**Background**

A group of vocational colleges trains pilots who fly by live video. Its pupils need a small electric fixed-wing drone that takes off and lands vertically, then flies on its wing. The training grounds have a hard pad or landing mat but no runway. The colleges buy by tender and will order the same aircraft for several years, about 100 a year. It is a middle-priced product: cost matters, but so does repair after a pupil's mistake.

**Goals**

- Fly at least 40 minutes on one charge, including two minutes of hover.
- In hover, have at least 1.5 times the thrust that its weight needs.
- Let the pilot look at least 80° to each side, and from level to at least 80° down.
- Return and land by itself when the radio link is lost or the battery is low.
- Let propellers, landing gear and a damaged wing tip be replaced at the field with hand tools.

**Constraints**

- Span at most 1,000 mm, length at most 525 mm, take-off mass 1,300 g.
- Packed with its wings in a case of 600 × 400 × 220 mm inside.
- Supply of 21.6 V nominal, charged on the colleges' six-cell balance chargers (seven-way JST XH plug).
- Works with their 2.4 GHz transmitters and 5.8 GHz video goggles.
- Stands a 4 g pull-up and a 3 g touchdown.
- Dry weather, 0 to 35 °C.

The maker is a small drone and model-aircraft firm with a router, a small mill, a laser cutter, 3D printers, laminating and soldering benches. Its suppliers offer moulded foam and plastics, sheet metal, turned parts, composite stock, circuit boards and hobby electronics.

# The design

**One pack for hover and cruise**

I start with the mass, because everything hangs on it. My estimate is 439 g for the pack, 610 g for wing, pod, booms and tail, 135 g for motors and propellers, 74 g for the camera turret, 157 g for electronics and screws, and 48 g for wires. That makes 1,463 g, well over the 1,300 g asked. Longer legs will add 9 g and the skins may have to grow thicker after their tests, so I allow 72 g more and size everything for 1,535 g, a weight of 15.1 N.

A plain multirotor would be simplest. Hover takes about 17 A at 21.6 V, or 367 W, so 86 Wh would last 14 minutes. It needs a wing. A tail-sitter points its camera at the sky while a pupil is landing. Tilting rotors would save the separate cruise motor and propeller, 55 g, but put the thrust through joints that a hard landing can bend. I choose four fixed lift rotors and one pusher. The price is 80 g of lift motors and propellers that do nothing in cruise.

The wing has 12.5 dm². At 17 m/s it needs a lift coefficient of 15.1 / (0.61 × 17² × 0.125) = 0.69, which suits a NACA 4412 section. If lift is seven times drag, the drag is 2.2 N, or 37 W. With 60% from the propeller and 80% from the motor that is 76 W, say 85 W with the electronics. Six 5 Ah cells of size 21700 hold 108 Wh, of which I use 86. Hover takes 12, and 74 Wh at 85 W gives 52 minutes. Pouch cells of the same 414 g, at 180 Wh/kg, would give about 33 minutes and miss the target.

Each lift propeller is 127 mm across. At 29,000 rpm and a thrust coefficient of 0.1 it gives 1.225 × 483² × 0.127⁴ × 0.1 = 7.4 N. Four give 29.6 N, 1.96 times the weight. I estimate 0.036 N m per motor in hover against 0.06 continuous, and 0.07 at full throttle against a peak of 0.1. The pusher needs 61 W at some 12,000 rpm, which is 0.05 N m against 0.15. All five drive directly on their own ball bearings.

**Five propellers in 525 mm**

Two carbon booms stand 137 mm either side of the centre. The 178 mm pusher then clears each boom by 48 mm. The front rotors stand at 89 mm ahead of the wing's leading edge and the rear ones at 175 mm behind it. Their middle, at 43 mm, lies close to the balance point, which is at about 37.5 mm as drawn and 39.5 mm at 1,535 g.

Between the wing's trailing edge and the tail there are only 117 mm for a 127 mm rotor. I let the rear discs overlap the wing by 24 mm. That covers about 13% of each disc and costs some lift. Moving rotors and tail back by those 24 mm would make 539 mm and break the length limit.

A tail on a central boom would run into the pusher. An inverted V at 37° instead ties the two booms together behind it, and two moving surfaces do the work of elevator and rudder.

**Thin shells over carbon**

At 100 aircraft a year, moulded foam would need a heated tool for every shell, and laminated skins would need hours of handwork. I print the shells in ASA. It is less stiff than PLA but keeps its shape to about 90 °C, where PLA softens at about 55 °C. Wing panels and tail panels have one-bead skins of 0.38 mm with internal webs. The wing roots, which carry booms and legs, have 0.8 mm, and the front of the pod has 0.9 mm. Each shell stands on an end wall or rim, so internal roofs become gables and ramps. Mounts, legs and plates are PETG, which is tougher and stands about 70 °C. How hot the motors make their mounts isn't worked out: it has to be measured at 35 °C, and if they pass 70 °C, saddles and firewall need a plastic that stands it.

The carbon carries the bending. In a 4 g pull-up each half-wing lifts 30 N, of which 19.7 N lies outside the wing joint, 160 mm away on average. That is 3,160 N mm on the outer spar, a 6 × 4 tube sanded to 5.9. Its section modulus is 16 mm³, so the stress is about 200 MPa, a third of what I expect such tube to stand. The outer spar slides 86 mm into the 8 × 6 main spar, which sees 30.2 N × 234 mm = 7,070 N mm at the centre, or 206 MPa. The booms are the same 8 × 6 stock: 7.4 N at 73 mm ahead of the fairing gives 16 MPa.

In a 3 g touchdown on the main legs, each takes 23 N. Landing level, the nose leg takes 54% of the load, about 25 N. With half of the 23 N sideways, a main leg sees about 2 MPa, across its printed layers. Lengthened from 54 to 69 mm, as it must be, it sees about 3 MPa. Printed PETG stands about 20 MPa that way.

**Surfaces and camera**

At 25 m/s, fully deflected, I estimate 0.024 N m on an aileron and 0.013 N m on a tail surface. The 8 g servos hold 0.07 and stall at 0.2. Arm and horn are both 11 mm, so the ratio is 1:1. Hinge bearings and the horns' eyes are drilled after printing, because play here invites flutter.

A fixed camera cannot look down and ahead. I hang a turret under the nose, with a tilting ball inside. Hung straight from a servo, every knock would load its 3.9 mm spline sideways, so a 6802 ball bearing carries the turret and the servo only turns it. Reaching 600°/s in 0.05 s takes about 0.004 N m in pan. Even with 74 g standing 5 mm off the tilt axis, 4 g asks 0.015 N m. Each servo gives 0.025 continuous.

**Wires, building and service**

The lift controllers sit near their motors, so the three phase wires stay short. Their supply leads run in a groove under the wing root, 12.4 mm wide and 5.4 mm high at the pod's wall. That passes a 10.2 × 5.2 mm plug beside two 1.8 mm cores. A power board in the pod takes the battery plug, feeds the five controllers and makes 5 V for avionics and servos separately. Hoses run from a pitot probe on the nose to the airspeed sensor.

The pod comes in three lengths, so the nose and the rear can be loaded on the bench before they are pinned and glued to the middle. Then come spars, wing roots, booms, lift motors and the tail. The outer wings follow, each with one M3 screw and one plug; battery, hatches and lift propellers come last. Two magnetic hatches open the battery bay and the autopilot.

**Against the brief**

- Endurance: 52 minutes estimated; to be tested, since the drag is an assumption.
- Hover thrust: 1.96 times the weight calculated; to be tested, with the overlapped rear discs.
- View: met, 90° to each side and from 10° up to 90° down. Pan uses the servo's whole 180°, with nothing spare. Looking level to the side, a front motor shows just above the middle of the picture.
- Return and landing: the autopilot has satellite position, barometer and airspeed; to be tested.
- Field changes: met, though a damaged tip means a new outer wing. The nose leg is the slow one: the pack comes out and its foam pad is peeled off the screws.
- Span and length: met by the nominal sizes, 998 and 515 mm. Each tip ends 1 mm inside the limit, because a span of 1,000 mm would have nothing spare for thick glue lines.
- Mass: missed, about 1,463 g against 1,300. Losing 163 g, more than a quarter of the airframe, would mean foam shells and their tools; will the colleges accept 1,535 g instead, which leaves room for longer legs and thicker skins?
- Case: met. Without outer wings the aircraft is 515 × 360 × 184 mm with the lift propellers turned lengthwise, and the wings lie flat above the booms.
- Supply, charger plug and radio bands: met. Whether the radios understand each other isn't shown: the colleges have to name their transmitters' protocol and their goggles' video system, and I must choose receiver, camera and video transmitter to match.
- 4 g and 3 g: the spars and main legs hold by calculation; the nose leg, the legs' screwed joints and the thin skins are to be tested.
- Weather: dry use is met. At 0 °C the cells give less charge and voltage, so endurance and hover thrust must also be tested with a cold pack. Heat in strong sun and at the motors' mounts is to be tested. The shells are ASA because a closed car in summer can soften PLA; their thin skins have to be tested for stiffness and for warping as they print.
- Cost: not costed. Bought parts, printing hours and assembly have to be priced before a tender.

Some weak spots remain. The skins dent under a hard knock. The pusher clears the ground by only 5 mm, which is too little: a touchdown 2.5° tail-low can bring a blade tip to the pad. All three legs must be 15 mm longer: that gives 20 mm and about 10°, and 199 mm in the case. All five motors at full throttle would draw 68 A, above the battery plug's steady 60 A. I set the autopilot to throttle the pusher back, so that the sum, which the power board measures, stays below 60 A. There is no fuse, because a blown one would drop the aircraft. The balance point lies about 8% of the chord ahead of my estimated neutral point, and only 6.5% if thicker skins bring the mass to 1,535 g. With the pack 10 mm further aft that would fall to about 4%, so a stop on the battery tray holds the pack fully forward. The neutral point has to be tested.

**Low blades, too much mass**

The model that follows has neither the longer legs nor the lighter shells that 1,300 g would take. Its heights all count from the feet, so pod, wing, tail and leads have to be redrawn 15 mm higher over the longer legs. Foam shells and their tools have to be worked out, unless the colleges accept 1,535 g. Until then the mass holds up its release; the legs and the tests of the thin skins, of the motor mounts' heat and of the neutral point do so for safety.

design.py (build123d, millimetres) builds the pieces and their assembly, and ends with product, the parts list, where each made piece names the folder of its shop programs. Its other words: bodies: what moves as one, the first standing still; joins: how the copies of a body hold; joints: a tree, each at 0 in the pose drawn; loops: pins that close a linkage; cables: drawn only; order: each copy with the way it comes from, and how far; show: about six seconds of the product at work; yearly: how many are made in a year; spec: the ratings, loads, sizes and flows of such a product; drives: what moves each axis; tools: tool points with their payload; balances: it walks, flies, swims or balances. Part 1 of 3:

FILE: design.py
"""Printed 4+1 VTOL camera aircraft. x runs along the left wing, y aft from the leading edge, z up from the feet."""
import math
from functools import cache
from types import SimpleNamespace

from build123d import *


SIDES = {"Left": 1, "Right": -1}
GLUE = 0.1  # bond line between printed faces
PLAY = 0.2  # a printed bore is this much wider than what is glued in it
RUN = 0.4  # gap beside what turns
LEAD_IN = 0.4  # chamfer on tubes and at the mouths of their bores
SKIN = 0.38
STOUT_SKIN = 0.8  # the wing roots, which carry booms and legs
RIB = 1.0  # end wall that a shell is printed on
INSERT_D, SMALL_INSERT_D, INSERT_L = 4, 3, 4  # heat-set inserts M3 and M2
M3_CLEAR, M3_HEAD, M2_CLEAR, M2_HEAD = 3.4, 6.4, 2.4, 4.5
TAP_PILOT, TAP_CLEAR, TAP_HEAD = 1.8, 2.5, 4.7  # for tapping screws 2.2

# Wing
LE_Z, INCIDENCE, TE_THICK = 62, 2.5, 0.9
THICK, CAMBER = 0.12, 0.04  # NACA 4412
CENTRE_CHORD, OUTER_CHORD = 143, 123
STUB_X, PANEL_X, TIP_X = 57, 157, 348
TIP_ROWS = [(TIP_X + GLUE, 0, 123, 0), (375, 1, 123, 0), (402, 3, 124, 0), (429, 8, 126, 2), (454, 16, 127, 6), (471, 28, 125, 11), (485, 46, 120, 17), (494, 66, 113, 21), (499, 86, 104, 24)]  # x, leading edge, trailing edge, rise
TIP_HOLLOW_X, TIP_WEBS, TIP_SWEEP_X, TIP_END_SKIN = 480, (66, 96), 440, 0.6  # the skin thickens where the tip sweeps up and back
TIP_SEAM_X, TIP_SEAM_W, TIP_SEAM_H = 471, 0.8, 0.15
BREATHER_D, TIP_BREATHERS, TAIL_BREATHERS = 2.5, ((356, 15), (356, 75)), ((10, 276), (10, 290))
WEBS = (16, 56, 78, 96)
ROOT_VENTS, PANEL_VENTS, TIP_VENTS = ((108, 61),), ((43, 66),), ((50, 65),)  # y, z
SPAR_Y, SPAR_Z, SPAR_D = 34, 68.3, 8
OUTER_SPAR_D, OUTER_SPAR_X = 6, (70, 385)
REAR_SPAR_Y, REAR_SPAR_Z, REAR_SPAR_D, REAR_SPAR_X = 78, 66.3, 4, 180
GROOVE_W, GROOVE_Z, GROOVE_SILL_Z, GROOVE_X = 12.4, 63, 57.6, (49, 126)  # passes an XT30 plug beside the other controller's two cores
LEAD_GROOVE_W, LEAD_GROOVE_X = 3, 255
PLUG_BAY_W, PLUG_BAY_X, SERVO_SOCKET_X = 11, (196, 204), 176  # the aileron's lead parts here when the wing comes off
SERVO_SOCKET, SERVO_PLUG, PLUG_DEEP = (10, 4, 18), (8, 2.6, 14), 9  # three-way servo connector, 2.54 pitch
ROOT_RIB = 2
TONGUE_Y, TONGUE_Z, TONGUE_L, LOCK_X, LOCK_SEAT_Z = (48, 62), (60.5, 67.5), 16, 166, 70.5  # wing lock

# Control surfaces and their linkage
AILERON_X, AILERON_Y, AILERON_Z, AILERON_HORN_X = 186, 100, 60.4, 283
HINGE_ROD_D, HINGE_NOSE_R, HINGE_SEAT, THROW = 2, 2.4, 7, 20
HINGE_BORE, HINGE_RELIEF = 2.05, 3.8  # drilled at both ends of a surface, and wider between
LINK_Y, LINK_OFFSET, ARM_R = 50, 3, 11  # from servo to hinge, along and across the chord; radius of arm and horn
HORN_T, HORN_FOOT, EYE_D = 1.6, (4, 11), 1.25  # with the hinge's bore, the drilled eyes leave 0.8 degrees of play
WIRE_D, WIRE_BEND_R, WIRE_CRANK, WIRE_END = 1.2, 1.8, 2.4, 3
PUSHROD_L = math.hypot(LINK_Y, LINK_OFFSET)

# Servos: length, width and height of the case, output from its near end, length over the ears
SLIM = SimpleNamespace(long=23.5, wide=8, high=16.8, axis=4.5, ears=30.5)
NANO = SimpleNamespace(long=16.4, wide=8, high=14, axis=4.2, ears=22)
EAR_Z, BOSS_D, BOSS_H, SPLINE_D, SPLINE_H = (-4.2, -3), 7.6, 1.5, 3.9, 3
ARM_HUB_D, ARM_W, ARM_T, ARM_TOP = 6.5, 4, 1.5, 5.5
ARM_MID = ARM_TOP - ARM_T / 2
LEAD_ROOM, ARM_ROOM = 6, 5.5  # in a servo's pocket, beside the case and the arm

# Booms, lift motors and legs
BOOM_X, BOOM_Z, BOOM_D, BOOM_Y = 137, 60, 8, (-99, 310)
FRONT_ROTOR_Y, REAR_ROTOR_Y = -89, 175
CUP_D, CUP_Z, CUP_GAP = 21, (-6, 8), 0.8  # heights from the boom's axis
MOTOR_SEAT_Z, CLAMP_SEAT_Z, CLAMP_INSERT_Z, CLAMP_R = 5.4, -4.4, 7, 7.2  # screws in the cup
DOWEL_D, DOWEL_L, DOWEL_HOLE, CUP_DOWEL = 2, 12, 2.1, (7, -5)  # pins through the boom set each cup upright and the boom in the wing; y, z in the cup
COLLAR_Y, COLLAR_D, COLLAR_TIP_D = (-16, -8, 8), 15, 11
NACELLE_ROWS = [(1, 7, 53, 67), (14, 11, 52, 68), (40, 13, 51, 68), (90, 13, 51, 67), (125, 10, 53, 67), (150, 6, 54, 66)]  # y, half width, bottom, top
ESC_PAD_Y, ESC_PAD_Z = 114, 54.5
SEAT_W, SEAT_Y, SEAT_Z, LEG_SCREW_X, LEG_SCREW_Y, FLANGE_T = 30, (40, 96), 55, 11, 66, 2.4
MAIN_LEG_ROWS = [(54, 58, 93, 9), (0, 89, 118, 4.5)]  # z, leading edge, trailing edge, thickness
NOSE_LEG_ROWS = [(49, -44, -14, 14), (47.5, -44, -14, 14), (42, -40, -15, 10), (0, -26, -3, 5)]
NOSE_LEG_SCREWS = (-34, -23)
LIFT = SimpleNamespace(bell=23.5, high=14, base=20, deep=2.6, stator=20, stack=4, shaft=3, bearing=(7, 3), stud=(1.5, 5), seat=9, bolts=12, thread=2, prop_screws=(-2.5, 2.5))  # size 2004: four M2 on a 12 mm circle
CRUISE = SimpleNamespace(bell=34, high=20.5, base=29.2, deep=3.5, stator=28, stack=6.5, shaft=4, bearing=(9, 4), stud=(5, 14), seat=13, bolts=19, thread=3, prop_screws=())  # size 2806.5: four M3 on a 19 mm circle
LIFT_PROP = SimpleNamespace(d=127, pitch=76, chord=14, hub=(11, 5.5))
PUSHER_PROP = SimpleNamespace(d=178, pitch=102, chord=18, hub=(13, 7))
PUSHER_Z, PUSHER_ANGLE = 94, 35
LIFT_ESC, FRONT_ESC_Y, REAR_ESC_AT = (10, 26, 4.5), -48, (134, 131)
ESC_TIE_Y, WIRE_TIE_Y, COLLAR_TIE_Y, TIE_W, TIE_T = (-58, -38), (-26, 194, 245), -4, 2.5, 0.9
NACELLE_TIES = ((124, 10.3, 7.1), (140, 8.2, 6.7))  # y, half width and height of the fairing; they hold a rear controller

# Tail, along its panels from the boom's axis
TAIL_ANGLE, TAIL_LE, TAIL_CHORD, TAIL_THICK, TAIL_HINGE_Y = 37, 252, 98, 0.09, 326
TAIL_S, TAIL_HORN_S = (18, 134), 52
TAIL_ROD_Y, TAIL_ROD_D, TAIL_WEBS = 262, 3, (300,)
SOCKET_D, SOCKET_Y, SOCKET_TAPER = 13, (TAIL_LE, 362), 20
SOCKET_NOSE, SOCKET_WALL, BEND_SKIN = 6, 0.5, 0.45

# Pod: y, half width, bottom, top, fullness above and below
POD_ROWS = [(-152, 2, 70, 74, 2, 2), (-150, 7, 66, 78, 2, 2), (-143, 14, 63, 86, 2.1, 2.2), (-125, 25, 59, 98, 2.2, 2.4), (-100, 36, 53, 110, 2.3, 2.6), (-66, 43, 47, 121, 2.4, 2.6),
            (-25, 48, 47, 130, 2.4, 2.7), (25, 49, 46, 134, 2.4, 3), (80, 49, 46, 134, 2.4, 3), (135, 44, 51, 129, 2.4, 3), (176, 34, 60, 121, 2.2, 2.6), (204, 20, 74, 114, 2, 2)]
FILLET_ROWS = [(22, 12, 5, 2.6, 1.5, 5), (35, 11, 5, 2.6, 1.5, 1), (42, 7, 4, 2.3, 1.3, 0), (47, 3, 2, 1.6, 1.1, 0), (52, 1, 1, 1.15, 1, 0), (STUB_X, 0, 0, 1, 1, 0)]  # x, growth forward and aft, swell above and below, rise
POD_WALL, AFT_WALL, FLAT_WALL, FRAME_W, FRAME_T = 0.9, 0.8, 0.8, 4.5, 1.8  # thinner behind the battery bay, for the balance
NOSE_RIDGE = (-146, 73)  # y, z: the hollow closes in a gable
NOSE_JOINT, MID_JOINT, POD_END = -66, 42, POD_ROWS[-1][0]
PINS, PIN_D, PIN_L = ((NOSE_JOINT, 74), (MID_JOINT, 96)), 1.75, 10
BATTERY_HATCH = [(31, 97), (-20, 97), (-58, 88), (-126, 88)]  # y, z of the sill, from the square end to the pointed one
REAR_HATCH = [(52, 104), (152, 104)]
HATCH_POINT = (0.7, 1.5)  # slopes of the point's flanks, across and along the pod
HATCH_GAP, RIM_T, MAGNET_D, MAGNET_H = 0.3, 1.6, 6, 3
NAIL_SLOT = (10, 2)
BATTERY_MAGNETS, REAR_MAGNETS = ((-82, 88), (19, 97)), ((63, 104), (94, 104))  # y, z
INLET_Y, INLET_Z, INLET_H, INLET_DEEP, INLET_CHEEK = (-58, -34), 80, 15, 5, 3.8
OUTLET_X, OUTLET_Y, OUTLET_W = 9, (158, 180), 5
PITOT_X, PITOT_Z, PITOT_Y, PITOT_D, PITOT_FAIRING_D = 41, 77, (-137, -100), 3, 6
PITOT_BORE, PITOT_FERRULE, PITOT_SPIGOT, PITOT_PORTS, STATIC_HOLES = 0.7, (4, 9), (1.3, 5), (0.95, -0.95), (0.5, 12)  # diameter and length; the spigots' heights
SIDE_BREATHER_Y, SIDE_BREATHER_Z = -59, 67.5
PITOT_FAIRING_ROWS = [(-114, 0.5, 0), (-94, 16, 0), (-74, 16, 5)]  # y, reach of its web, depth sunk
MAST_Y, MAST_BASE_D, MAST_BASE_Z, MAST_D, ANTENNA_D, ANTENNA_Z = -65, 8, (116, 131), 3.5, 16, (166, 184)
FIREWALL_T, FIREWALL_SPIGOT = 3, (34, 8)
FIREWALL_SCREW_Y, FIREWALL_BOSS_X, FIREWALL_SEAT_X = POD_END - 4.5, 12.6, 19.2

# Camera turret
TURRET_Y, TURRET_Z, TURRET_R, TURRET_TOP, BROW, PAN_POSE, TILT_POSE = -92, 49, 22, 30.5, 11, 16, 6
CHIN_Y, CHIN_Z, TURRET_GAP = -100, 61, 1
BALL_R, BALL_HALF, BALL_GAP, TILT_SERVO_X = 20, 12, 0.5, 9
CAMERA_W, CAMERA_Y, LENS_D, LENS_Y = 14, (-12.6, -5.6), 10, -19.6  # nano FPV camera 14 x 14 x 14, its lead soldered to its back
BEZEL_D, BEZEL_Y, BEZEL_FLANGE = 17, -18.8, (19, 1.4)
PIVOT_D, PIVOT_BORE, PIVOT_SLIT, PIVOT_X, TURRET_LEAD_X = 6.4, 3.4, 2, (-19.2, -8), -17.5
LEAD_SLOT_X, LEAD_SLOT_W, PLUG_NOTCH = (-19.5, -10.5), 3.4, 6  # these pass a servo plug
PAN_BEARING, BEARING_LIP, BEARING_WALL = (15, 17.9, 18.3, 24, 5), 1.2, 1.8  # 6802: bore, inner ring, outer ring, outside, width
HUB_FLANGE, HUB_SCREW_X, HUB_SCREW_GRIP = (17.6, 2.8), 4.8, 4.4
PAN_POSTS, PAN_POST_D = ((8.5, -15), (8.5, 15)), 5.5  # from the pan axis
TAB_R, TAB_T = 7, 1.2  # holds the pivot
SERVO_STEP_Z = (-15.5, -7)  # behind the tilt servo, under the room for the leads
BALL_SCREWS = ((11, 7), (11, -7))

# Inside the pod
PLATE_T, LEDGE_T = 2, 1.6
SHELF_Z, SHELF_Y = 80, (-126, -70)
TRAY_Z, TRAY_W, TRAY_Y, KEEL_W = 54, 48, (-64, 12), 16
PACK_STOP = (40, 3, 6)  # on the tray, behind the pack: width, thickness and height
# The stop holds the pack right forward; the aircraft then balances at about y = 37.5, 8% of the chord ahead of its neutral point at y = 48.
CELL_D, CELL_L, CELL_PITCH, PACK_Y, CAP_WALL, CAP_DEEP, CAP_HOLE, NICKEL = 21.2, 70, 22, -32, 0.9, 4, 9, (12, 0.3)  # 21700 cells
STRAP_Y, STRAP_W, STRAP_T = (-46, -12), 10, 1
PAD_SIZE, BALANCE_PLUG, BALANCE_PITCH = (46, 48, 1), (7.5, 19.8, 5.7), 2.5  # JST XH, seven ways
DECK_Z, DECK_Y, DECK_HALF, DECK_STEP_Y, POST_H = 76, (17, 128), (29, 40), 46, 6  # its narrow end reaches into the battery bay
BOARD_SIZE, BOARD_CORNER, BOARD_Y, BOARD_HOLES, BOARD_T = (56, 66), 3, 50, (48, 58), 1.6
XT60 = SimpleNamespace(long=15.6, wide=8.1, key=2.4, pitch=7.2, hole=4.5, body=7.5, deep=8, wall=1)  # the keyed end is minus
XT30 = SimpleNamespace(long=10.2, wide=5.2, key=1.5, pitch=5, hole=1.8, body=6, deep=6, wall=0.6)
# Power connectors on the board: size, x, y, and the way that the key points
BATTERY_INLET, PUSHER_OUTLET = (XT60, 0, -27, 0), (XT60, 0, 15, 90)
LIFT_OUTLETS = [(XT30, x, 15, 90) for x in (20, -11, -20, 11)]
AVIONICS_OUTLET, SERVO_OUTLET = (-10, 29), (10, 28)
AUTOPILOT_Y, AUTOPILOT_W, AUTOPILOT_HOLES, GROMMET_H = 106, 38, 30.5, 4  # 30.5 mm stack pattern
HEADER_X, HEADER_PITCH, HEADER_WAYS, HEADER_H, HEADER_DEEP = 14, 3.4, 6, 6, 5  # its two rows of servo sockets
GPS_Y, GPS_SIZE = -121, (18, 18, 5)  # its compass stands far from the battery's leads
VTX_AT, VTX_SIZE, SINK_H = (21.8, -88), (12, 24, 4.5), 10
MMCX_NOSE, MMCX_BODY = (2.4, 3), (3.4, 6)  # the antenna's plug: diameter and length
RADIO_AT, RADIO_SIZE, AIRSPEED_AT, AIRSPEED_SIZE = (28, 118), (11, 18, 4), (28, 97), (11, 18, 7)
CRUISE_ESC_AT, CRUISE_ESC = (-28.5, 112), (16, 26, 7)

PACK_Z = TRAY_Z + PLATE_T + CAP_WALL + (CELL_D + PLAY + CELL_PITCH) / 2
POST_Z = DECK_Z + PLATE_T + POST_H
PAN_BEARING_Z = (SHELF_Z + BEARING_LIP, SHELF_Z + BEARING_LIP + PAN_BEARING[-1])
HUB_Z = (TURRET_Z + TURRET_TOP, PAN_BEARING_Z[1] + HUB_FLANGE[1])
PAN_SERVO_Z = HUB_Z[1] - ARM_T + ARM_TOP
PAN_MOUNT_Z = PAN_SERVO_Z - EAR_Z[1] - PLATE_T
X, Y, Z = Vector(1, 0, 0), Vector(0, 1, 0), Vector(0, 0, 1)
CUT, COMMON = Mode.SUBTRACT, Mode.INTERSECT
ON_BASE = (Align.CENTER, Align.CENTER, Align.MIN)
FAR = 600


# ---------------------------------------------------------------- plain features and lofted bodies

def block(x=(-FAR, FAR), y=(-FAR, FAR), z=(-FAR, FAR)):
    """A box between limits; an axis that is left out is unbounded."""
    return Solid.make_box(*(abs(b - a) for a, b in (x, y, z)), Plane((min(x), min(y), min(z))))


def about(centre, width):
    return centre - width / 2, centre + width / 2


def rod(start, end, d):
    way = Vector(end) - Vector(start)
    return Solid.make_cylinder(d / 2, way.length, Plane(start, z_dir=way))


def spanwise(x, y, z, d):
    return rod((x[0], y, z), (x[1], y, z), d)


def lengthwise(x, y, z, d):
    return rod((x, y[0], z), (x, y[1], z), d)


def upright(x, y, z, d):
    return rod((x, y, z[0]), (x, y, z[1]), d)


def lead_in(mouth, way, d, size=LEAD_IN):
    """The countersink at the mouth of a bore that runs in that way."""
    past = 0.2
    return Solid.make_cone(d / 2 + size + past, d / 2 - past, size + 2 * past, Plane(Vector(mouth) - way * past, z_dir=way))


def tube_stop(end, way, d):
    """The cone that closes a bore of that size: it prints without support, and the chamfer of a tube that ends there rests in it."""
    return Solid.make_cone(d / 2, 0.2, d / 2 - 0.2, Plane(Vector(end) - way * LEAD_IN, z_dir=way))


def side_prism(outline, x=(-FAR, FAR)):
    """An outline of (y, z) corners drawn across the span."""
    return Solid.extrude(Face(Wire.make_polygon([(x[0], y, z) for y, z in outline])), X * (x[1] - x[0]))


def plan_prism(outline, z):
    """An outline of (x, y) corners drawn upward."""
    return Solid.extrude(Face(Wire.make_polygon([(x, y, z[0]) for x, y in outline])), Z * (z[1] - z[0]))


def lying_bore(x, y, z, d, up):
    """A bore along y with a clipped teardrop roof toward up (1 or -1 along x), so that it prints without support."""
    r = d / 2
    side, top = r / math.sqrt(2), r + 0.5
    with BuildPart() as bore:
        with BuildSketch(Plane.XZ.offset(-y[0])), Locations((x, z)):
            Circle(r)
            Polygon(*[(up * u, up * v) for u, v in ((0, 0), (side, -side), (top, top - 2 * side), (top, 2 * side - top), (side, side))], align=None)
        extrude(amount=y[0] - y[1])
    return bore.part


def gabled(x, y, z):
    """A bulkhead in a hollow panel; its inboard face is a gable with the ridge at z, so that it prints without support."""
    (x0, x1), reach = x, 12
    corners = [(x0, z), (x0 - reach, z - reach), (x1, z - reach), (x1, z + reach), (x0 - reach, z + reach)]
    return Solid.extrude(Face(Wire.make_polygon([(u, y[0], v) for u, v in corners])), Y * (y[1] - y[0]))


def even(rows, count):
    """Rows at even steps, on curves that pass through the given rows and never overshoot them."""
    steps = [math.hypot(b[0] - a[0], max(abs(v - u) for u, v in zip(a[1:], b[1:]))) for a, b in zip(rows, rows[1:])]
    rates = [[(v - u) / h for u, v in zip(a, b)] for a, b, h in zip(rows, rows[1:], steps)]
    slopes = [rates[0], *([2 * p * q / (p + q) if p * q > 0 else 0 for p, q in zip(a, b)] for a, b in zip(rates, rates[1:])), rates[-1]]
    out = []
    for i in range(count):
        s, k = i * sum(steps) / (count - 1), 0
        while k < len(steps) - 1 and s > steps[k]:
            s, k = s - steps[k], k + 1
        t, h = s / steps[k], steps[k]
        out.append([(1 + 2 * t) * (1 - t) ** 2 * a + t * (1 - t) ** 2 * h * p + t * t * (3 - 2 * t) * b + t * t * (t - 1) * h * q
                    for a, b, p, q in zip(rows[k], rows[k + 1], slopes[k], slopes[k + 1])])
    return out


def foil(x, front, back, height, thick, camber=0, wall=0, swell=(1, 1)):
    """A NACA four-digit section at x over the chord line height(y). With wall: the room inside that skin."""
    chord = back - front

    def half(u):
        return 5 * thick * chord * (0.2969 * u ** 0.5 - 0.126 * u - 0.3516 * u ** 2 + 0.2843 * u ** 3 - 0.1036 * u ** 4) + TE_THICK / 2 * u

    def point(s):
        u = s * s
        arch = camber * chord * (1 - ((u - 0.4) / (0.4 if u < 0.4 else 0.6)) ** 2)
        mean, lean = sum(swell) / 2, (swell[0] - swell[1]) / 2 * math.tanh(4 * s)
        return Vector(x, front + u * chord, height(front + u * chord) + arch + math.copysign(half(u), s) * (1 + (mean + lean - 1) * (1 - u ** 4)))

    end = 1.0
    while wall and (point(end) - point(-end)).length < 2 * wall + 1.3:
        end -= 0.001
    places = [end * k / 10 for k in range(-10, 11)]
    points = [point(s) + (point(s + 0.001) - point(s - 0.001)).normalized().cross(X) * wall for s in places]
    return Wire([Edge.make_spline(points, parameters=list(range(21))), Edge.make_line(points[-1], points[0])])


def chord_at(x):
    return CENTRE_CHORD + (OUTER_CHORD - CENTRE_CHORD) * x / TIP_X


def wing_section(x, front, back, rise=0, wall=0, swell=(1, 1)):
    return foil(x, front, back, lambda y: LE_Z + rise - y * math.tan(math.radians(INCIDENCE)), THICK, CAMBER, wall, swell)


def wing_body(x0, x1, wall=0):
    return Solid.make_loft([wing_section(x, 0, chord_at(x), wall=wall) for x in (x0, x1)], ruled=True)


TIP_STATIONS = even(TIP_ROWS, 18)


def tip_body():
    return Solid.make_loft([wing_section(*row) for row in TIP_STATIONS])


def tip_seam():
    """The ridge that runs round a wing tip where it turns up."""
    a, b = next((a, b) for a, b in zip(TIP_STATIONS, TIP_STATIONS[1:]) if b[0] >= TIP_SEAM_X)
    rows = [[u + (v - u) * (x - a[0]) / (b[0] - a[0]) for u, v in zip(a, b)] for x in about(TIP_SEAM_X, TIP_SEAM_W)]
    return Solid.make_loft([wing_section(x, front - TIP_SEAM_H, back + TIP_SEAM_H, rise, -TIP_SEAM_H) for x, front, back, rise in rows], ruled=True)


def tip_room():
    """The hollow of a wing tip, which closes in a ridge."""
    growth = (TIP_END_SKIN - SKIN) / (TIP_HOLLOW_X - TIP_SWEEP_X)
    sections = [wing_section(*row, wall=SKIN + growth * max(row[0] - TIP_SWEEP_X, 0)) for row in TIP_STATIONS if row[0] < TIP_HOLLOW_X]
    x, front, back, rise = TIP_STATIONS[len(sections)]
    return [Solid.make_loft(sections), Solid.make_loft([sections[-1], wing_section(x, front + 4, back - 10, rise + 1, swell=(0.1, 0.1))], ruled=True)]


def tail_body(s0, s1, wall=0):
    return Solid.extrude(Face(foil(s0, TAIL_LE, TAIL_LE + TAIL_CHORD, lambda y: 0, TAIL_THICK, wall=wall)), X * (s1 - s0))


def oval(y, half, z0, z1, above=2, below=2, x=0):
    """A section across the pod or a fairing; a fullness of 2 is an ellipse."""
    points = []
    for k in range(24):
        across, up = math.sin(k * math.pi / 12), math.cos(k * math.pi / 12)
        n = above if up > 0 else below
        reach = (abs(across) ** n + abs(up) ** n) ** (-1 / n)
        points.append((x + half * across * reach, y, (z0 + z1) / 2 + (z1 - z0) / 2 * up * reach))
    return Wire([Edge.make_spline(points, periodic=True, parameters=list(range(25)))])


POD_STATIONS = even(POD_ROWS, 36)


@cache
def pod_body(fore=0, aft=None):
    """The pod's outside, or the room inside a wall of that thickness ahead of the middle joint and behind it."""
    sections = []
    for k, (y, half, z0, z1, above, below) in enumerate(POD_STATIONS):
        wall = aft if aft and y > MID_JOINT else fore
        a, b = POD_STATIONS[max(k - 1, 0)], POD_STATIONS[min(k + 1, len(POD_STATIONS) - 1)]
        side, floor, roof = (wall * math.hypot(1, (b[i] - a[i]) / (b[0] - a[0])) for i in (1, 2, 3))
        if not wall or half > side + 6:
            sections.append(oval(y, half - side, z0 + floor, z1 - roof, above, below))
    return Solid.make_loft(sections)


def pod_row(y):
    a, b = next((a, b) for a, b in zip(POD_STATIONS, POD_STATIONS[1:]) if b[0] >= y)
    return [u + (v - u) * (y - a[0]) / (b[0] - a[0]) for u, v in zip(a[1:], b[1:])]


def pod_section(y, inset):
    half, z0, z1, above, below = pod_row(y)
    return oval(y, half - inset, z0 + inset, z1 - inset, above, below)


def pod_half(y, z):
    """Half the pod's width at that place."""
    half, z0, z1, above, below = pod_row(y)
    up = (2 * z - z0 - z1) / (z1 - z0)
    n = above if up > 0 else below
    return half * (1 - abs(up) ** n) ** (1 / n)


def fillet_body(wall=0):
    """The left wing stub, which swells into the pod."""
    return Solid.make_loft([wing_section(x, -ahead, chord_at(x) + aft, rise, wall, (above, below)) for x, ahead, aft, above, below, rise in even(FILLET_ROWS, 9)])


def both_sides(shape):
    return [shape, shape.mirror(Plane.YZ)]


def mirrored(part, plane=Plane.YZ):
    with BuildPart() as other:
        add(part)
        mirror(about=plane, mode=Mode.REPLACE)
    return other.part


# ---------------------------------------------------------------- pod

def wall_spots(places, inset, above=0):
    """Points at that inset from both sides of the pod."""
    return [Vector(side * round(pod_half(y, z + above) - inset, 1), y, z) for y, z in places for side in (1, -1)]


PIN_SPOTS = wall_spots(PINS, 3.6)
BATTERY_MAGNET_SPOTS, REAR_MAGNET_SPOTS = (wall_spots(places, 5.5, 4) for places in (BATTERY_MAGNETS, REAR_MAGNETS))


def lug(spot, reach, half_length, half_height):
    """A lug round a spot near the wall, with ramps that print without support."""
    out = math.copysign(1, spot.X)
    corners = [(-reach, -half_length), (16, -half_length - reach - 16), (16, half_length + reach + 16), (-reach, half_length)]
    return plan_prism([(spot.X + out * u, spot.Y + v) for u, v in corners], about(spot.Z, 2 * half_height))


def hatch_zone(sill, grow):
    """All that lies within a hatch's seam, grown by that much: above its sill, and inside the two flanks of its point."""
    (square, _), (point, low) = sill[0], sill[-1]
    way, (across, along) = math.copysign(1, point - square), HATCH_POINT
    start, length = point + 12 * way, abs(point - square) + 24
    keel_z = pod_row(point)[2] + 12 * along - grow * math.hypot(1, across, along)
    side = Wire.make_polygon([(-FAR, y, z) for y, z in [(square, 200), *sill[:-1], (start - way, low), (start - way, 200)]])
    flanks = Wire.make_polygon([(x, start, keel_z + across * abs(x)) for x in (-FAR, 0, FAR)])
    with BuildPart() as zone:
        add(Solid.extrude(Face(side.offset_2d(grow, Kind.INTERSECTION)), X * 2 * FAR))
        add(Solid.extrude(Face(flanks), Vector(0, -way, -along) * length), mode=COMMON)
    return zone.part


def rim_ramp(sill):
    """Leads from the wall up to the rim at a hatch's square end."""
    square, low = sill[0]
    foot = square - math.copysign(FRAME_W + 2.5, sill[-1][0] - square)
    with BuildPart() as ramp:
        add(block((-70, 70), (square, foot), (low - RIM_T, 140)))
        add(Solid.make_loft([pod_section(square, FRAME_W + 2.2), pod_section(foot, -0.3)]), mode=CUT)
    return ramp.part


def nail_slot(sill):
    """Lets a fingernail under a hatch's square end."""
    square, low = sill[0]
    return block(about(0, NAIL_SLOT[0]), (square, square - math.copysign(NAIL_SLOT[1], sill[-1][0] - square)), (low, FAR))


def chin(wall=0):
    """The flat under the nose from which the turret hangs."""
    y, z = CHIN_Y + wall / 2, CHIN_Z + wall
    return side_prism([(-FAR, 0), (-FAR, z), (y, z), (y + z, 0)])


def inlet(wall=0):
    """The left cooling inlet: a triangular ramp sunk into the side."""
    (front, back), outside = INLET_Y, pod_half(INLET_Y[1], INLET_Z)
    ends = [(front, pod_half(front, INLET_Z) - 0.4, 1.5), (back, outside - INLET_DEEP, INLET_H)]
    return Solid.make_loft([Wire.make_polygon([(x, y, z) for x, z in zip((floor - wall, outside + 5, outside + 5, floor - wall), sorted(about(INLET_Z, high + 2 * wall) * 2))])
                            for y, floor, high in ends], ruled=True)


def inlet_cheek(z):
    """Carries a corner of the ramp back to the wall."""
    back, reach = INLET_Y[1], INLET_DEEP + 6
    floor = pod_half(back, INLET_Z) - INLET_DEEP - FLAT_WALL
    return plan_prism([(floor, back), (floor + reach, back), (floor + reach, back + reach)], about(z, INLET_CHEEK))


def pitot_fairing():
    """A finger that stands off the left side of the nose and fades into it."""
    with BuildPart() as fairing:
        for y, web, sunk in PITOT_FAIRING_ROWS:
            with BuildSketch(Plane.XZ.offset(-y)), Locations((PITOT_X - web / 2 - sunk, PITOT_Z)):
                SlotCenterToCenter(web, PITOT_FAIRING_D)
        loft(ruled=True)
    return fairing.part


def keel():
    """Carries the tray and the nose leg, and lets the straps pass."""
    outline = [(NOSE_JOINT + 1, 40), (NOSE_JOINT + 1, TRAY_Z)]
    for y in STRAP_Y:
        front, back = about(y, STRAP_W + 1)
        outline += [(front - 2, TRAY_Z), (front, TRAY_Z - 2), (back, TRAY_Z - 2), (back + 2, TRAY_Z)]
    return side_prism([*outline, (TRAY_Y[1], TRAY_Z), (TRAY_Y[1] + TRAY_Z - 40, 40)], about(0, KEEL_W))


def pack_outline(grow):
    """Round the six cells, seen from an end."""
    return RectangleRounded(*(n * CELL_PITCH + CELL_D + 2 * grow for n in (2, 1)), CELL_D / 2 + grow)


@cache
def pod_shell():
    """The whole hollow pod, from which the sections and hatches are cut."""
    with BuildPart() as frames:  # joint frames, hatch rims and the shelf's ledges
        add([block(y=(NOSE_JOINT - FRAME_T, NOSE_JOINT)), block(y=about(MID_JOINT, 2 * FRAME_T))])
        add(block(y=(SHELF_Y[0], NOSE_JOINT), z=(SHELF_Z - LEDGE_T, SHELF_Z)))
        for sill in (BATTERY_HATCH, REAR_HATCH):
            add([hatch_zone(sill, RIM_T), rim_ramp(sill)])
            add(hatch_zone(sill, -RIM_T), mode=CUT)
        add(block((-70, 70), (-160, 170), (30, 140)), mode=COMMON)
        add(pod_body(FRAME_W), mode=CUT)
    with BuildPart() as deck_ledges:
        add(both_sides(block((DECK_HALF[1] - 3, 70), (MID_JOINT, DECK_Y[1]), (DECK_Z - LEDGE_T, DECK_Z))))
        add(both_sides(block(about(BOARD_HOLES[0] / 2, LEDGE_T), (DECK_Y[0], MID_JOINT), (40, DECK_Z))))  # props under the battery's socket
    with BuildPart() as tail_ring:  # the wall thickens toward the firewall
        with BuildSketch(Plane.XY.offset(PUSHER_Z)):
            bore, start = (FIREWALL_SPIGOT[0] + PLAY) / 2, POD_END - FIREWALL_SPIGOT[1]
            Polygon((bore, POD_END + 1), (bore, start), (bore + 20, start - 20), (bore + 20, POD_END + 1), align=None)
        revolve(axis=Axis((0, 0, PUSHER_Z), Y))
    with BuildPart() as room:
        add(pod_body(POD_WALL, AFT_WALL))
        add(both_sides(fillet_body(POD_WALL + 0.3)))
        add(block(about(0, 2 * (STUB_X - FRAME_T))), mode=COMMON)
        add(chin(FLAT_WALL), mode=CUT)
        y, z = NOSE_RIDGE
        add(side_prism([(y, z), (y + 25, z + 30), (y - 10, z + 30), (y - 10, z - 30), (y + 25, z - 30)]), mode=CUT)
        for feature in (frames.part, deck_ledges.part, tail_ring.part, keel()):
            add(feature, mode=CUT)
        add([lug(spot, 3, PIN_L / 2 + 1, 3) for spot in PIN_SPOTS], mode=CUT)
        add([lug(spot, MAGNET_D / 2 + 1.5, 2.5, MAGNET_H + 1.2) for spot in BATTERY_MAGNET_SPOTS + REAR_MAGNET_SPOTS], mode=CUT)
        add([*both_sides(inlet(FLAT_WALL)), *[cheek for z in about(INLET_Z, INLET_H + 2 * FLAT_WALL - INLET_CHEEK) for cheek in both_sides(inlet_cheek(z))]], mode=CUT)
        add(both_sides(block((STUB_X - 9, STUB_X), (SPAR_Y - 6, MID_JOINT), (GROOVE_Z, 100))), mode=CUT)  # spar seats
        add(side_prism([(MAST_Y - 6, MAST_BASE_Z[0]), (MAST_Y + 6, MAST_BASE_Z[0]), (MAST_Y + 20, MAST_BASE_Z[0] + 14), (MAST_Y - 6, MAST_BASE_Z[0] + 14)], about(0, 12)), mode=CUT)  # pad under the mast
    with BuildPart() as shell:
        add(pod_body())
        add(both_sides(fillet_body()))
        add(pitot_fairing())
        add(chin(), mode=CUT)
        add(room.part, mode=CUT)
        add([lengthwise(spot.X, about(spot.Y, PIN_L + 0.4), spot.Z, PIN_D + PLAY) for spot in PIN_SPOTS], mode=CUT)
        add([upright(spot.X, spot.Y, about(spot.Z, 2 * MAGNET_H + HATCH_GAP), MAGNET_D + PLAY) for spot in BATTERY_MAGNET_SPOTS + REAR_MAGNET_SPOTS], mode=CUT)
    return shell.part


def make_pod_nose():
    with BuildPart() as nose:
        add(pod_shell())
        add(block(y=(-FAR, NOSE_JOINT - GLUE / 2)), mode=COMMON)
        add(hatch_zone(BATTERY_HATCH, HATCH_GAP / 2), mode=CUT)
        add(upright(0, TURRET_Y, (0, CHIN_Z + 5), 2 * (TURRET_R + TURRET_GAP)), mode=CUT)
        add(lengthwise(PITOT_X, PITOT_Y, PITOT_Z, PITOT_FERRULE[0] + PLAY), mode=CUT)
        with BuildSketch(Plane((PITOT_X, PITOT_Y[1] - 1, PITOT_Z), x_dir=Z, z_dir=(-9, 18, 0))):  # way for the two hoses
            SlotOverall(PITOT_FERRULE[0], PITOT_D)
        extrude(amount=20, mode=CUT)
        add(block((PITOT_X - 9, PITOT_X - 2), (PITOT_Y[1] + 2, PITOT_Y[1] + 9), about(PITOT_Z, PITOT_FERRULE[0] + 0.4)), mode=CUT)
        with BuildSketch(Plane.XZ.offset(-NOSE_JOINT).shift_origin((0, NOSE_JOINT, PACK_Z))):  # lets the pack come forward
            pack_outline(CAP_WALL + PLAY + RUN)
        extrude(amount=FRAME_T + 1, mode=CUT)
    return nose.part


def make_pod_front():
    with BuildPart() as front:
        add(pod_shell())
        add(block(y=(NOSE_JOINT + GLUE / 2, MID_JOINT - GLUE / 2)), mode=COMMON)
        add([hatch_zone(BATTERY_HATCH, HATCH_GAP / 2), nail_slot(BATTERY_HATCH)], mode=CUT)
        add(both_sides(inlet()), mode=CUT)
        add([spanwise((-FAR, FAR), SPAR_Y, SPAR_Z, SPAR_D + PLAY), *both_sides(lead_in((STUB_X, SPAR_Y, SPAR_Z), -X, SPAR_D + PLAY))], mode=CUT)
        add(both_sides(spanwise((pod_half(SIDE_BREATHER_Y, SIDE_BREATHER_Z) - 3, STUB_X), SIDE_BREATHER_Y, SIDE_BREATHER_Z, BREATHER_D)), mode=CUT)
        add(both_sides(block((GROOVE_X[0], STUB_X - FRAME_T), about(SPAR_Y, GROOVE_W), (0, GROOVE_Z))), mode=CUT)
        add(both_sides(block((GROOVE_X[0], FAR), about(SPAR_Y, GROOVE_W), (GROOVE_SILL_Z, GROOVE_Z))), mode=CUT)  # the leads pass the end wall over a sill
        top, ahead, behind, thick = NOSE_LEG_ROWS[0]
        with BuildSketch(Plane.XY.offset(top)):  # the nose leg's seat
            with Locations((0, (ahead + behind) / 2)):
                Ellipse(thick / 2 + PLAY, (behind - ahead) / 2 + PLAY)
        extrude(amount=-10, mode=CUT)
        with Locations(*[(0, y, TRAY_Z) for y in NOSE_LEG_SCREWS]):  # the heads lie under the tray, clear of the cells
            CounterSinkHole(M3_CLEAR / 2, 3.4, depth=10, counter_sink_angle=90)
    return front.part


def make_pod_rear():
    with BuildPart() as rear:
        add(pod_shell())
        add(block(y=(MID_JOINT + GLUE / 2, FAR)), mode=COMMON)
        add([hatch_zone(REAR_HATCH, HATCH_GAP / 2), nail_slot(REAR_HATCH)], mode=CUT)
        add(spanwise((-FAR, FAR), FIREWALL_SCREW_Y, PUSHER_Z, TAP_CLEAR), mode=CUT)
        add(both_sides(spanwise((FIREWALL_SEAT_X, FAR), FIREWALL_SCREW_Y, PUSHER_Z, TAP_HEAD)), mode=CUT)
        add([spanwise((-FAR, FAR), REAR_SPAR_Y, REAR_SPAR_Z, REAR_SPAR_D + PLAY), *both_sides(lead_in((STUB_X, REAR_SPAR_Y, REAR_SPAR_Z), -X, REAR_SPAR_D + PLAY))], mode=CUT)
        with BuildSketch(Plane.XY.offset(PUSHER_Z)):  # air outlets
            with Locations(*[(side * OUTLET_X, sum(OUTLET_Y) / 2) for side in (1, -1)]):
                SlotOverall(OUTLET_Y[1] - OUTLET_Y[0], OUTLET_W, rotation=90)
        extrude(amount=40, mode=CUT)
    return rear.part


def make_battery_hatch():
    with BuildPart() as hatch:
        add(pod_shell())
        add(hatch_zone(BATTERY_HATCH, -HATCH_GAP / 2), mode=COMMON)
        add(upright(0, MAST_Y, (MAST_BASE_Z[0] + 2, FAR), MAST_BASE_D + PLAY), mode=CUT)
        add(upright(0, MAST_Y, (0, FAR), MAST_D + PLAY), mode=CUT)
    return hatch.part


def make_rear_hatch():
    with BuildPart() as hatch:
        add(pod_shell())
        add(hatch_zone(REAR_HATCH, -HATCH_GAP / 2), mode=COMMON)
    return hatch.part


def make_antenna_base():
    with BuildPart() as base:
        Cylinder(MAST_BASE_D / 2, MAST_BASE_Z[1] - MAST_BASE_Z[0] - 2, align=ON_BASE)
        chamfer(base.edges().group_by(Axis.Z)[-1], 1)
        chamfer(base.edges().group_by(Axis.Z)[0], 0.4)
        Hole((MAST_D + PLAY) / 2)
    return base.part


def make_firewall():
    """The motor's face lies on z = 0. Two screws through the pod's sides hold it, so that it comes off with the motor."""
    spigot_z = (-FIREWALL_T - FIREWALL_SPIGOT[1], -FIREWALL_T)
    with BuildPart() as wall:
        add(upright(0, 0, (-FIREWALL_T, 0), 2 * POD_ROWS[-1][1]))
        chamfer(wall.edges().group_by(Axis.Z)[-1], 1)
        add(upright(0, 0, spigot_z, FIREWALL_SPIGOT[0]))
        chamfer(wall.edges().group_by(Axis.Z)[0], 0.4)
        add(upright(0, 0, spigot_z, FIREWALL_SPIGOT[0] - 3.6), mode=CUT)
        add(both_sides(block((FIREWALL_BOSS_X, FIREWALL_SPIGOT[0] / 2 - 1), about(0, 6.4), spigot_z)))
        add(spanwise((-FAR, FAR), 0, FIREWALL_SCREW_Y - POD_END - GLUE - FIREWALL_T, TAP_PILOT), mode=CUT)
        Hole(3.5)  # the shaft's turning end
        with PolarLocations(CRUISE.bolts / 2, 4):
            Hole(M3_CLEAR / 2)
        with PolarLocations(11.6, 4, 45):  # motor leads and cooling air
            Hole(3.2)
    return wall.part


def make_battery_tray():
    with BuildPart() as tray:
        with BuildSketch():
            with Locations((0, sum(TRAY_Y) / 2)):
                RectangleRounded(TRAY_W, TRAY_Y[1] - TRAY_Y[0], 3)
                with GridLocations(31, 22, 2, 3):
                    RectangleRounded(10, 17, 3, mode=CUT)
        extrude(amount=PLATE_T)
        with Locations(*[(0, y) for y in NOSE_LEG_SCREWS]):
            Hole(3.6)
        back = PACK_ENDS[1] + NICKEL[1] + GLUE + RIB + RUN  # just behind the rear cap
        add(block(about(0, PACK_STOP[0]), (back, back + PACK_STOP[1]), (0, PLATE_T + PACK_STOP[2])))
    return tray.part


BOARD_POSTS = [(a * BOARD_HOLES[0] / 2, BOARD_Y + b * BOARD_HOLES[1] / 2) for a in (1, -1) for b in (1, -1)]
AUTOPILOT_POSTS = [(a * AUTOPILOT_HOLES / 2, AUTOPILOT_Y + b * AUTOPILOT_HOLES / 2) for a in (1, -1) for b in (1, -1)]


def make_deck():
    with BuildPart() as deck:
        with BuildSketch():
            half = [(DECK_HALF[0], DECK_Y[0]), (DECK_HALF[0], DECK_STEP_Y), (DECK_HALF[1], DECK_STEP_Y), (DECK_HALF[1], DECK_Y[1])]
            Polygon(*half, *[(-x, y) for x, y in reversed(half)], align=None)
            with Locations((0, BOARD_Y)):
                RectangleRounded(BOARD_HOLES[0] - 10, BOARD_HOLES[1] - 2, 4, mode=CUT)
            with Locations((0, AUTOPILOT_Y)):
                Circle(15, mode=CUT)
        extrude(amount=PLATE_T)
        with Locations(*BOARD_POSTS, *AUTOPILOT_POSTS):
            Cylinder(INSERT_D, PLATE_T + POST_H, align=ON_BASE)
        add([upright(x, y, (1, PLATE_T + POST_H), INSERT_D) for x, y in BOARD_POSTS + AUTOPILOT_POSTS], mode=CUT)
    return deck.part


def make_camera_shelf():
    with BuildPart() as shelf:
        with BuildSketch():
            edge = [(round(pod_half(y, SHELF_Z + 1) - 2, 1), y) for y in (SHELF_Y[0], -112, -98)]
            edge.append((edge[-1][0], SHELF_Y[1]))
            Polygon(*edge, *[(-x, y) for x, y in reversed(edge)], align=None)
            SlotArc(Edge.make_circle(-TURRET_LEAD_X - 0.5, Plane((0, TURRET_Y)), 85, 275), 5, mode=CUT)  # the turret's leads swing here
        extrude(amount=PLATE_T)
        seat, top = PAN_BEARING[3] + PLAY, PAN_BEARING_Z[1] - SHELF_Z
        with Locations((0, TURRET_Y)):  # the pan bearing's seat, and posts for the servo's mount
            Cylinder(seat / 2 + BEARING_WALL, top, align=ON_BASE)
            Hole(seat / 2 - 1.3)
            with Locations(*PAN_POSTS):
                Cylinder(PAN_POST_D / 2, PAN_MOUNT_Z - SHELF_Z, align=ON_BASE)
        add([upright(0, TURRET_Y, (BEARING_LIP, top), seat), lead_in((0, TURRET_Y, top), -Z, seat)], mode=CUT)
        add([upright(x, TURRET_Y + y, (top, FAR), TAP_PILOT) for x, y in PAN_POSTS], mode=CUT)
    return shelf.part


def make_pan_mount():
    """Holds the pan servo over the bearing; the pan axis is z."""
    with BuildPart() as mount:
        with BuildSketch():
            (x, front), (_, back) = PAN_POSTS
            with Locations((x, 0)):
                SlotCenterToCenter(back - front, PAN_POST_D + 1, rotation=90)
            with Locations((0, NANO.long / 2 - NANO.axis)):
                RectangleRounded(NANO.wide + 6, NANO.ears + 2, 2)
                Rectangle(NANO.wide + PLAY, NANO.long + PLAY, mode=CUT)
            with Locations(*PAN_POSTS):
                Circle(TAP_CLEAR / 2, mode=CUT)
        extrude(amount=PLATE_T)
    return mount.part


def make_cell_cap():
    """The cells' ends lie on z = 0."""
    with BuildPart() as cap:
        floor = NICKEL[1] + GLUE
        with BuildSketch(Plane.XY.offset(-floor - RIB)):
            pack_outline(PLAY / 2 + CAP_WALL)
        extrude(amount=floor + RIB + CAP_DEEP)
        with BuildSketch(Plane.XY.offset(-floor)):  # a seat for each cell, and gaps between the seats for the links
            with GridLocations(CELL_PITCH, CELL_PITCH, 3, 2):
                Circle((CELL_D + PLAY) / 2)
            with GridLocations(1, CELL_PITCH, 1, 2):
                Rectangle(2 * CELL_PITCH, NICKEL[0] + RUN)
            with GridLocations(CELL_PITCH, 1, 3, 1):
                Rectangle(NICKEL[0] + RUN, CELL_PITCH)
        extrude(amount=10, mode=CUT)
        with GridLocations(CELL_PITCH, CELL_PITCH, 3, 2):  # vents, and the ways for the leads, which leave aslant
            Hole(CAP_HOLE / 2)
    return cap.part


def make_power_board():
    with BuildPart() as board:
        with BuildSketch():
            RectangleRounded(*BOARD_SIZE, BOARD_CORNER)
            with GridLocations(*BOARD_HOLES, 2, 2):
                Circle(1.6, mode=CUT)
            for size, x, y, angle in (BATTERY_INLET, PUSHER_OUTLET, *LIFT_OUTLETS):
                with Locations((x, y)), PolarLocations(size.pitch / 2, 2, angle):
                    Circle(size.hole / 2, mode=CUT)
        extrude(amount=BOARD_T)
    return board.part


# ---------------------------------------------------------------- wing

def webs(places, x=(-FAR, FAR), wall=SKIN):
    return [block(x, about(y, wall)) for y in places]


def sleeve(end, y, z, d, wall=SKIN):
    """The wall round a spar, filled up to the upper skin."""
    return [spanwise((0, end), y, z, d + PLAY + 2 * wall), block((0, end), about(y, 0.8 * d + wall), (z, FAR))]


def vents(x, places):
    """Holes in an end wall that let the cells behind it breathe."""
    return [spanwise((x - 1, x + RIB + GLUE), y, z, 2) for y, z in places]


def plug_bay(wall=0):
    """Where the groove under a wing panel widens for the aileron's plug."""
    half = [(0, PLUG_BAY_W / 2 + wall), (PLUG_BAY_X[0] + wall, PLUG_BAY_W / 2 + wall), (PLUG_BAY_X[1] + wall, LEAD_GROOVE_W / 2 + wall)]
    return plan_prism([(x, SPAR_Y + y) for x, y in half] + [(x, SPAR_Y - y) for x, y in reversed(half)], (0, GROOVE_Z + wall))


def servo_frame(hinge, span, down, offset):
    """Where the servo stands that works a horn at this point of a hinge."""
    return Plane(hinge - Y * LINK_Y + down * offset - span * ARM_MID, -Y, span)


def servo_pocket(frame):
    """Room for case, ears, arm and lead, open toward the frame's y. Its shoulders slope, so that it prints without support."""
    near, far, bottom, top = SLIM.axis + LEAD_ROOM, SLIM.axis - SLIM.long - PLAY, -SLIM.high - PLAY, ARM_TOP + 6
    ear, below, above = far - (SLIM.ears - SLIM.long) / 2, EAR_Z[0] - PLAY, EAR_Z[1] + PLAY
    with BuildPart() as pocket:
        with BuildSketch(Plane(frame.location * Plane.XZ.location).offset(SLIM.wide / 2 + GLUE)):
            Polygon((far, bottom), (near, bottom), (near, ARM_ROOM - near), (ARM_ROOM, 0), (ARM_ROOM, top - 4), (ARM_ROOM - 4, top), (ear + top - above, top), (ear, above), (ear, below), (far, below), align=None)
        extrude(amount=-20)
    return pocket.part


def servo_seat(frame, y=None):
    at = frame.origin
    return gabled((at.X - SLIM.high - 1.2, at.X + ARM_TOP + 7), y or (at.Y - SLIM.axis - LEAD_ROOM - 1.2, at.Y + SLIM.long), at.Z + 2)


AILERON_SERVO = servo_frame(Vector(AILERON_HORN_X, AILERON_Y, AILERON_Z), X, -Z, -LINK_OFFSET)
TAIL_SERVO = servo_frame(Vector(TAIL_HORN_S, TAIL_HINGE_Y, 0), X, -Z, LINK_OFFSET)
ROOT_X = (STUB_X + GLUE, PANEL_X - ROOT_RIB - 2 * GLUE)
SPARS, MAIN_SPAR_X = ((SPAR_Y, SPAR_Z, SPAR_D), (REAR_SPAR_Y, REAR_SPAR_Z, REAR_SPAR_D)), ROOT_X[1] + 1
HINGE_ROD_X = (AILERON_X - HINGE_SEAT, TIP_X + HINGE_SEAT)

@cache
def make_left_wing_root():
    with BuildPart() as room:
        add(wing_body(ROOT_X[0] + RIB, ROOT_X[1] + 1, STOUT_SKIN))
        add(webs((SPAR_Y, *WEBS), wall=STOUT_SKIN), mode=CUT)
        add([*sleeve(FAR, SPAR_Y, SPAR_Z, SPAR_D, STOUT_SKIN), *sleeve(FAR, REAR_SPAR_Y, REAR_SPAR_Z, REAR_SPAR_D, STOUT_SKIN)], mode=CUT)
        add(block((0, GROOVE_X[1] + RIB), about(SPAR_Y, GROOVE_W + 2 * STOUT_SKIN), (0, GROOVE_Z + STOUT_SKIN)), mode=CUT)
        add(gabled(about(BOOM_X, SEAT_W), about(LEG_SCREW_Y, 2 * INSERT_D), GROOVE_Z + 1), mode=CUT)  # takes the leg's inserts
        with BuildSketch(Plane.XZ):  # the boom's sleeve, with flanks that print without support
            Polygon((BOOM_X - 13, SEAT_Z - 1), (BOOM_X + 13, SEAT_Z - 1), (BOOM_X, SEAT_Z + 12), align=None)
        extrude(amount=FAR, both=True, mode=CUT)
    with BuildPart() as collar:
        with BuildSketch(Plane.XY.offset(BOOM_Z)):
            radii = (0, COLLAR_TIP_D / 2, COLLAR_D / 2, COLLAR_D / 2, 0)
            Polygon(*[(BOOM_X + r, y) for r, y in zip(radii, (COLLAR_Y[0], *COLLAR_Y, COLLAR_Y[-1]))], align=None)
        revolve(axis=Axis((BOOM_X, 0, BOOM_Z), Y))
    with BuildPart() as fairing:
        add(Solid.make_loft([oval(*row, x=BOOM_X) for row in even(NACELLE_ROWS, 12)]))
        add(collar.part)
        add([block(y=SEAT_Y, z=(0, SEAT_Z)), block(y=(ESC_PAD_Y, FAR), z=(0, ESC_PAD_Z))], mode=CUT)
        with BuildSketch(Plane.XY.offset(SEAT_Z)):  # the leg's seat
            with Locations((BOOM_X, sum(SEAT_Y) / 2)):
                RectangleRounded(SEAT_W, SEAT_Y[1] - SEAT_Y[0], 5)
        extrude(amount=2.5, taper=-45)
    with BuildPart() as root:
        add(wing_body(*ROOT_X))
        add(fairing.part)
        add(room.part, mode=CUT)
        add(lying_bore(BOOM_X, BOOM_Y, BOOM_Z, BOOM_D + PLAY, 1), mode=CUT)
        add([spanwise((0, FAR), y, z, d + PLAY) for y, z, d in SPARS], mode=CUT)
        add([lead_in((BOOM_X, COLLAR_Y[0], BOOM_Z), Y, BOOM_D + PLAY), *[lead_in((ROOT_X[0], y, z), X, d + PLAY) for y, z, d in SPARS]], mode=CUT)
        add(upright(BOOM_X, LEG_SCREW_Y, (SEAT_Z, SEAT_Z + DOWEL_L + PLAY), DOWEL_HOLE), mode=CUT)
        add(round_boom(1, NACELLE_TIES[0][0]) * band(nacelle_bundle(NACELLE_TIES[0]), TIE_T + 0.6, TIE_W + 0.6), mode=CUT)  # slots for a tie
        add([block(about(BOOM_X, 5.6), about(y, w), (BOOM_Z, z)) for y, z, w in ((SPAR_Y, SPAR_Z, 5.6), (REAR_SPAR_Y, REAR_SPAR_Z, 3.6))], mode=CUT)  # glue joins spars and boom here
        add([block((0, GROOVE_X[1]), about(SPAR_Y, GROOVE_W), (0, GROOVE_Z)), *vents(ROOT_X[0], ROOT_VENTS)], mode=CUT)
        add([upright(x, LEG_SCREW_Y, (SEAT_Z, SEAT_Z + INSERT_L + 1.5), INSERT_D) for x in about(BOOM_X, 2 * LEG_SCREW_X)], mode=CUT)
    return root.part


def make_right_wing_root():
    return mirrored(make_left_wing_root())


@cache
def make_left_root_rib():
    with BuildPart() as rib:
        add(wing_body(ROOT_X[1] + GLUE, PANEL_X - GLUE))
        add(block((PANEL_X - 1, PANEL_X + TONGUE_L), TONGUE_Y, TONGUE_Z))
        chamfer(rib.faces().sort_by(Axis.X)[-1].edges(), 1)
        shoulder = MAIN_SPAR_X - LEAD_IN  # the two ribs centre the main spar by its chamfers
        add([spanwise((0, shoulder), SPAR_Y, SPAR_Z, SPAR_D + PLAY), spanwise((0, FAR), SPAR_Y, SPAR_Z, OUTER_SPAR_D + 1)], mode=CUT)
        add(Solid.make_cone((SPAR_D + PLAY) / 2, OUTER_SPAR_D / 2, (SPAR_D + PLAY - OUTER_SPAR_D) / 2, Plane((shoulder, SPAR_Y, SPAR_Z), z_dir=X)), mode=CUT)
        add(spanwise((0, FAR), REAR_SPAR_Y, REAR_SPAR_Z, REAR_SPAR_D + PLAY), mode=CUT)
        add(upright(LOCK_X, sum(TONGUE_Y) / 2, TONGUE_Z, INSERT_D), mode=CUT)
    return rib.part


def make_right_root_rib():
    return mirrored(make_left_root_rib())


@cache
def make_left_wing_panel():
    cove = AILERON_Y - HINGE_NOSE_R - RUN
    socket = [(PANEL_X - 1, PANEL_X + TONGUE_L + 1), (TONGUE_Y[0] - PLAY, TONGUE_Y[1] + PLAY), (TONGUE_Z[0] - PLAY, TONGUE_Z[1] + GLUE)]
    with BuildPart() as room:
        add(wing_body(PANEL_X + RIB, TIP_X + 1, SKIN))
        add([*webs((SPAR_Y, *WEBS[:-1])), block((0, AILERON_X), (cove - SKIN, cove))], mode=CUT)
        add([block((AILERON_X, FAR), (cove - SKIN, FAR)), block((0, AILERON_X), (cove - SKIN, AILERON_Y + HINGE_NOSE_R))], mode=CUT)
        add([*sleeve(FAR, SPAR_Y, SPAR_Z, OUTER_SPAR_D), *sleeve(REAR_SPAR_X + 2, REAR_SPAR_Y, REAR_SPAR_Z, REAR_SPAR_D + PLAY)], mode=CUT)
        add([block((0, LEAD_GROOVE_X + RIB), about(SPAR_Y, LEAD_GROOVE_W + 2 * SKIN), (0, GROOVE_Z + SKIN)), plug_bay(SKIN)], mode=CUT)
        add(block((0, socket[0][1] + RIB), (TONGUE_Y[0] - 1.5, TONGUE_Y[1] + 1.5)), mode=CUT)
        add(servo_seat(AILERON_SERVO), mode=CUT)
    with BuildPart() as panel:
        add(wing_body(PANEL_X, TIP_X))
        add(room.part, mode=CUT)
        add(block((AILERON_X, FAR), (cove, FAR)), mode=CUT)
        add([spanwise((0, FAR), SPAR_Y, SPAR_Z, OUTER_SPAR_D + PLAY), spanwise((0, REAR_SPAR_X + 1), REAR_SPAR_Y, REAR_SPAR_Z, REAR_SPAR_D + 2 * PLAY)], mode=CUT)
        add([lead_in((PANEL_X, SPAR_Y, SPAR_Z), X, OUTER_SPAR_D + PLAY), lead_in((PANEL_X, REAR_SPAR_Y, REAR_SPAR_Z), X, REAR_SPAR_D + 2 * PLAY, 0.3)], mode=CUT)
        add(spanwise(HINGE_ROD_X, AILERON_Y, AILERON_Z, HINGE_ROD_D + PLAY), mode=CUT)
        add(block(*socket), mode=CUT)
        add([upright(LOCK_X, sum(TONGUE_Y) / 2, (TONGUE_Z[0], FAR), M3_CLEAR), upright(LOCK_X, sum(TONGUE_Y) / 2, (LOCK_SEAT_Z, FAR), M3_HEAD)], mode=CUT)
        add([servo_pocket(AILERON_SERVO), *vents(PANEL_X, PANEL_VENTS)], mode=CUT)
        add([block((0, LEAD_GROOVE_X), about(SPAR_Y, LEAD_GROOVE_W), (0, GROOVE_Z)), plug_bay()], mode=CUT)
        add([block((LEAD_GROOVE_X - 12, LEAD_GROOVE_X), (SPAR_Y, SPAR_Y + 4), (GROOVE_Z - 3.5, GROOVE_Z)),  # the lead's way into the pocket
             block((LEAD_GROOVE_X - 5, LEAD_GROOVE_X + 8), about(SPAR_Y + 8, 3), (GROOVE_Z - 3, GROOVE_Z))], mode=CUT)
    return panel.part


def make_right_wing_panel():
    return mirrored(make_left_wing_panel())


@cache
def make_left_wing_tip():
    with BuildPart() as room:
        add(tip_room())
        add(block((0, TIP_ROWS[0][0] + RIB)), mode=CUT)
        add([*webs(TIP_WEBS, (0, TIP_ROWS[5][0])), *webs([SPAR_Y], (0, TIP_ROWS[4][0]))], mode=CUT)
        add(sleeve(OUTER_SPAR_X[1] + 3.5, SPAR_Y, SPAR_Z, OUTER_SPAR_D), mode=CUT)
        add(block((0, HINGE_ROD_X[1] + RIB), (TIP_WEBS[-1], AILERON_Y + HINGE_NOSE_R)), mode=CUT)
    with BuildPart() as tip:
        add([tip_body(), tip_seam()])
        add(room.part, mode=CUT)
        bore = OUTER_SPAR_D + PLAY
        add([lead_in((TIP_ROWS[0][0], SPAR_Y, SPAR_Z), X, bore), spanwise((0, OUTER_SPAR_X[1] - LEAD_IN), SPAR_Y, SPAR_Z, bore), tube_stop((OUTER_SPAR_X[1], SPAR_Y, SPAR_Z), X, bore)], mode=CUT)
        add([upright(x, y, (0, LE_Z - 2), BREATHER_D) for x, y in TIP_BREATHERS], mode=CUT)
        add(spanwise((0, HINGE_ROD_X[1] + GLUE), AILERON_Y, AILERON_Z, HINGE_ROD_D + PLAY), mode=CUT)
        add(vents(TIP_ROWS[0][0], TIP_VENTS), mode=CUT)
    return tip.part


def make_right_wing_tip():
    return mirrored(make_left_wing_tip())


def control_surface(body, x, hinge_y, hinge_z, horn_x):
    """What lies behind the hinge of a wing or tail body: hollow, with a slot for the horn and a round nose that bears on the rod at its two ends."""
    nose = spanwise(x, hinge_y, hinge_z, 2 * HINGE_NOSE_R)
    with BuildPart() as room:
        add(body(x[0] + RIB, x[1] + 1, SKIN))
        add([block(y=(-FAR, hinge_y + 1.5)), nose, gabled(about(horn_x, HORN_T + 3), (hinge_y, hinge_y + HORN_FOOT[1] + RIB), hinge_z - 1)], mode=CUT)
    with BuildPart() as surface:
        add(body(*x))
        add(block(y=(hinge_y, FAR)), mode=COMMON)
        add(nose)
        add(room.part, mode=CUT)
        with BuildSketch(Plane.XY.offset(hinge_z)):
            half = [(0, 0), (0, HINGE_BORE / 2), (HINGE_SEAT - 2, HINGE_BORE / 2), (HINGE_SEAT, HINGE_RELIEF / 2)]
            Polygon(*[(x[0] + u, hinge_y + r) for u, r in half], *[(x[1] - u, hinge_y + r) for u, r in reversed(half)], align=None)
        revolve(axis=Axis((0, hinge_y, hinge_z), X), mode=CUT)
        add(block(about(horn_x, HORN_T + PLAY), (hinge_y + HORN_FOOT[0] - GLUE, hinge_y + HORN_FOOT[1] + GLUE), (hinge_z - 20, hinge_z + GLUE)), mode=CUT)
    return surface.part


AILERON_SPAN = (AILERON_X + RUN, TIP_X - RUN)
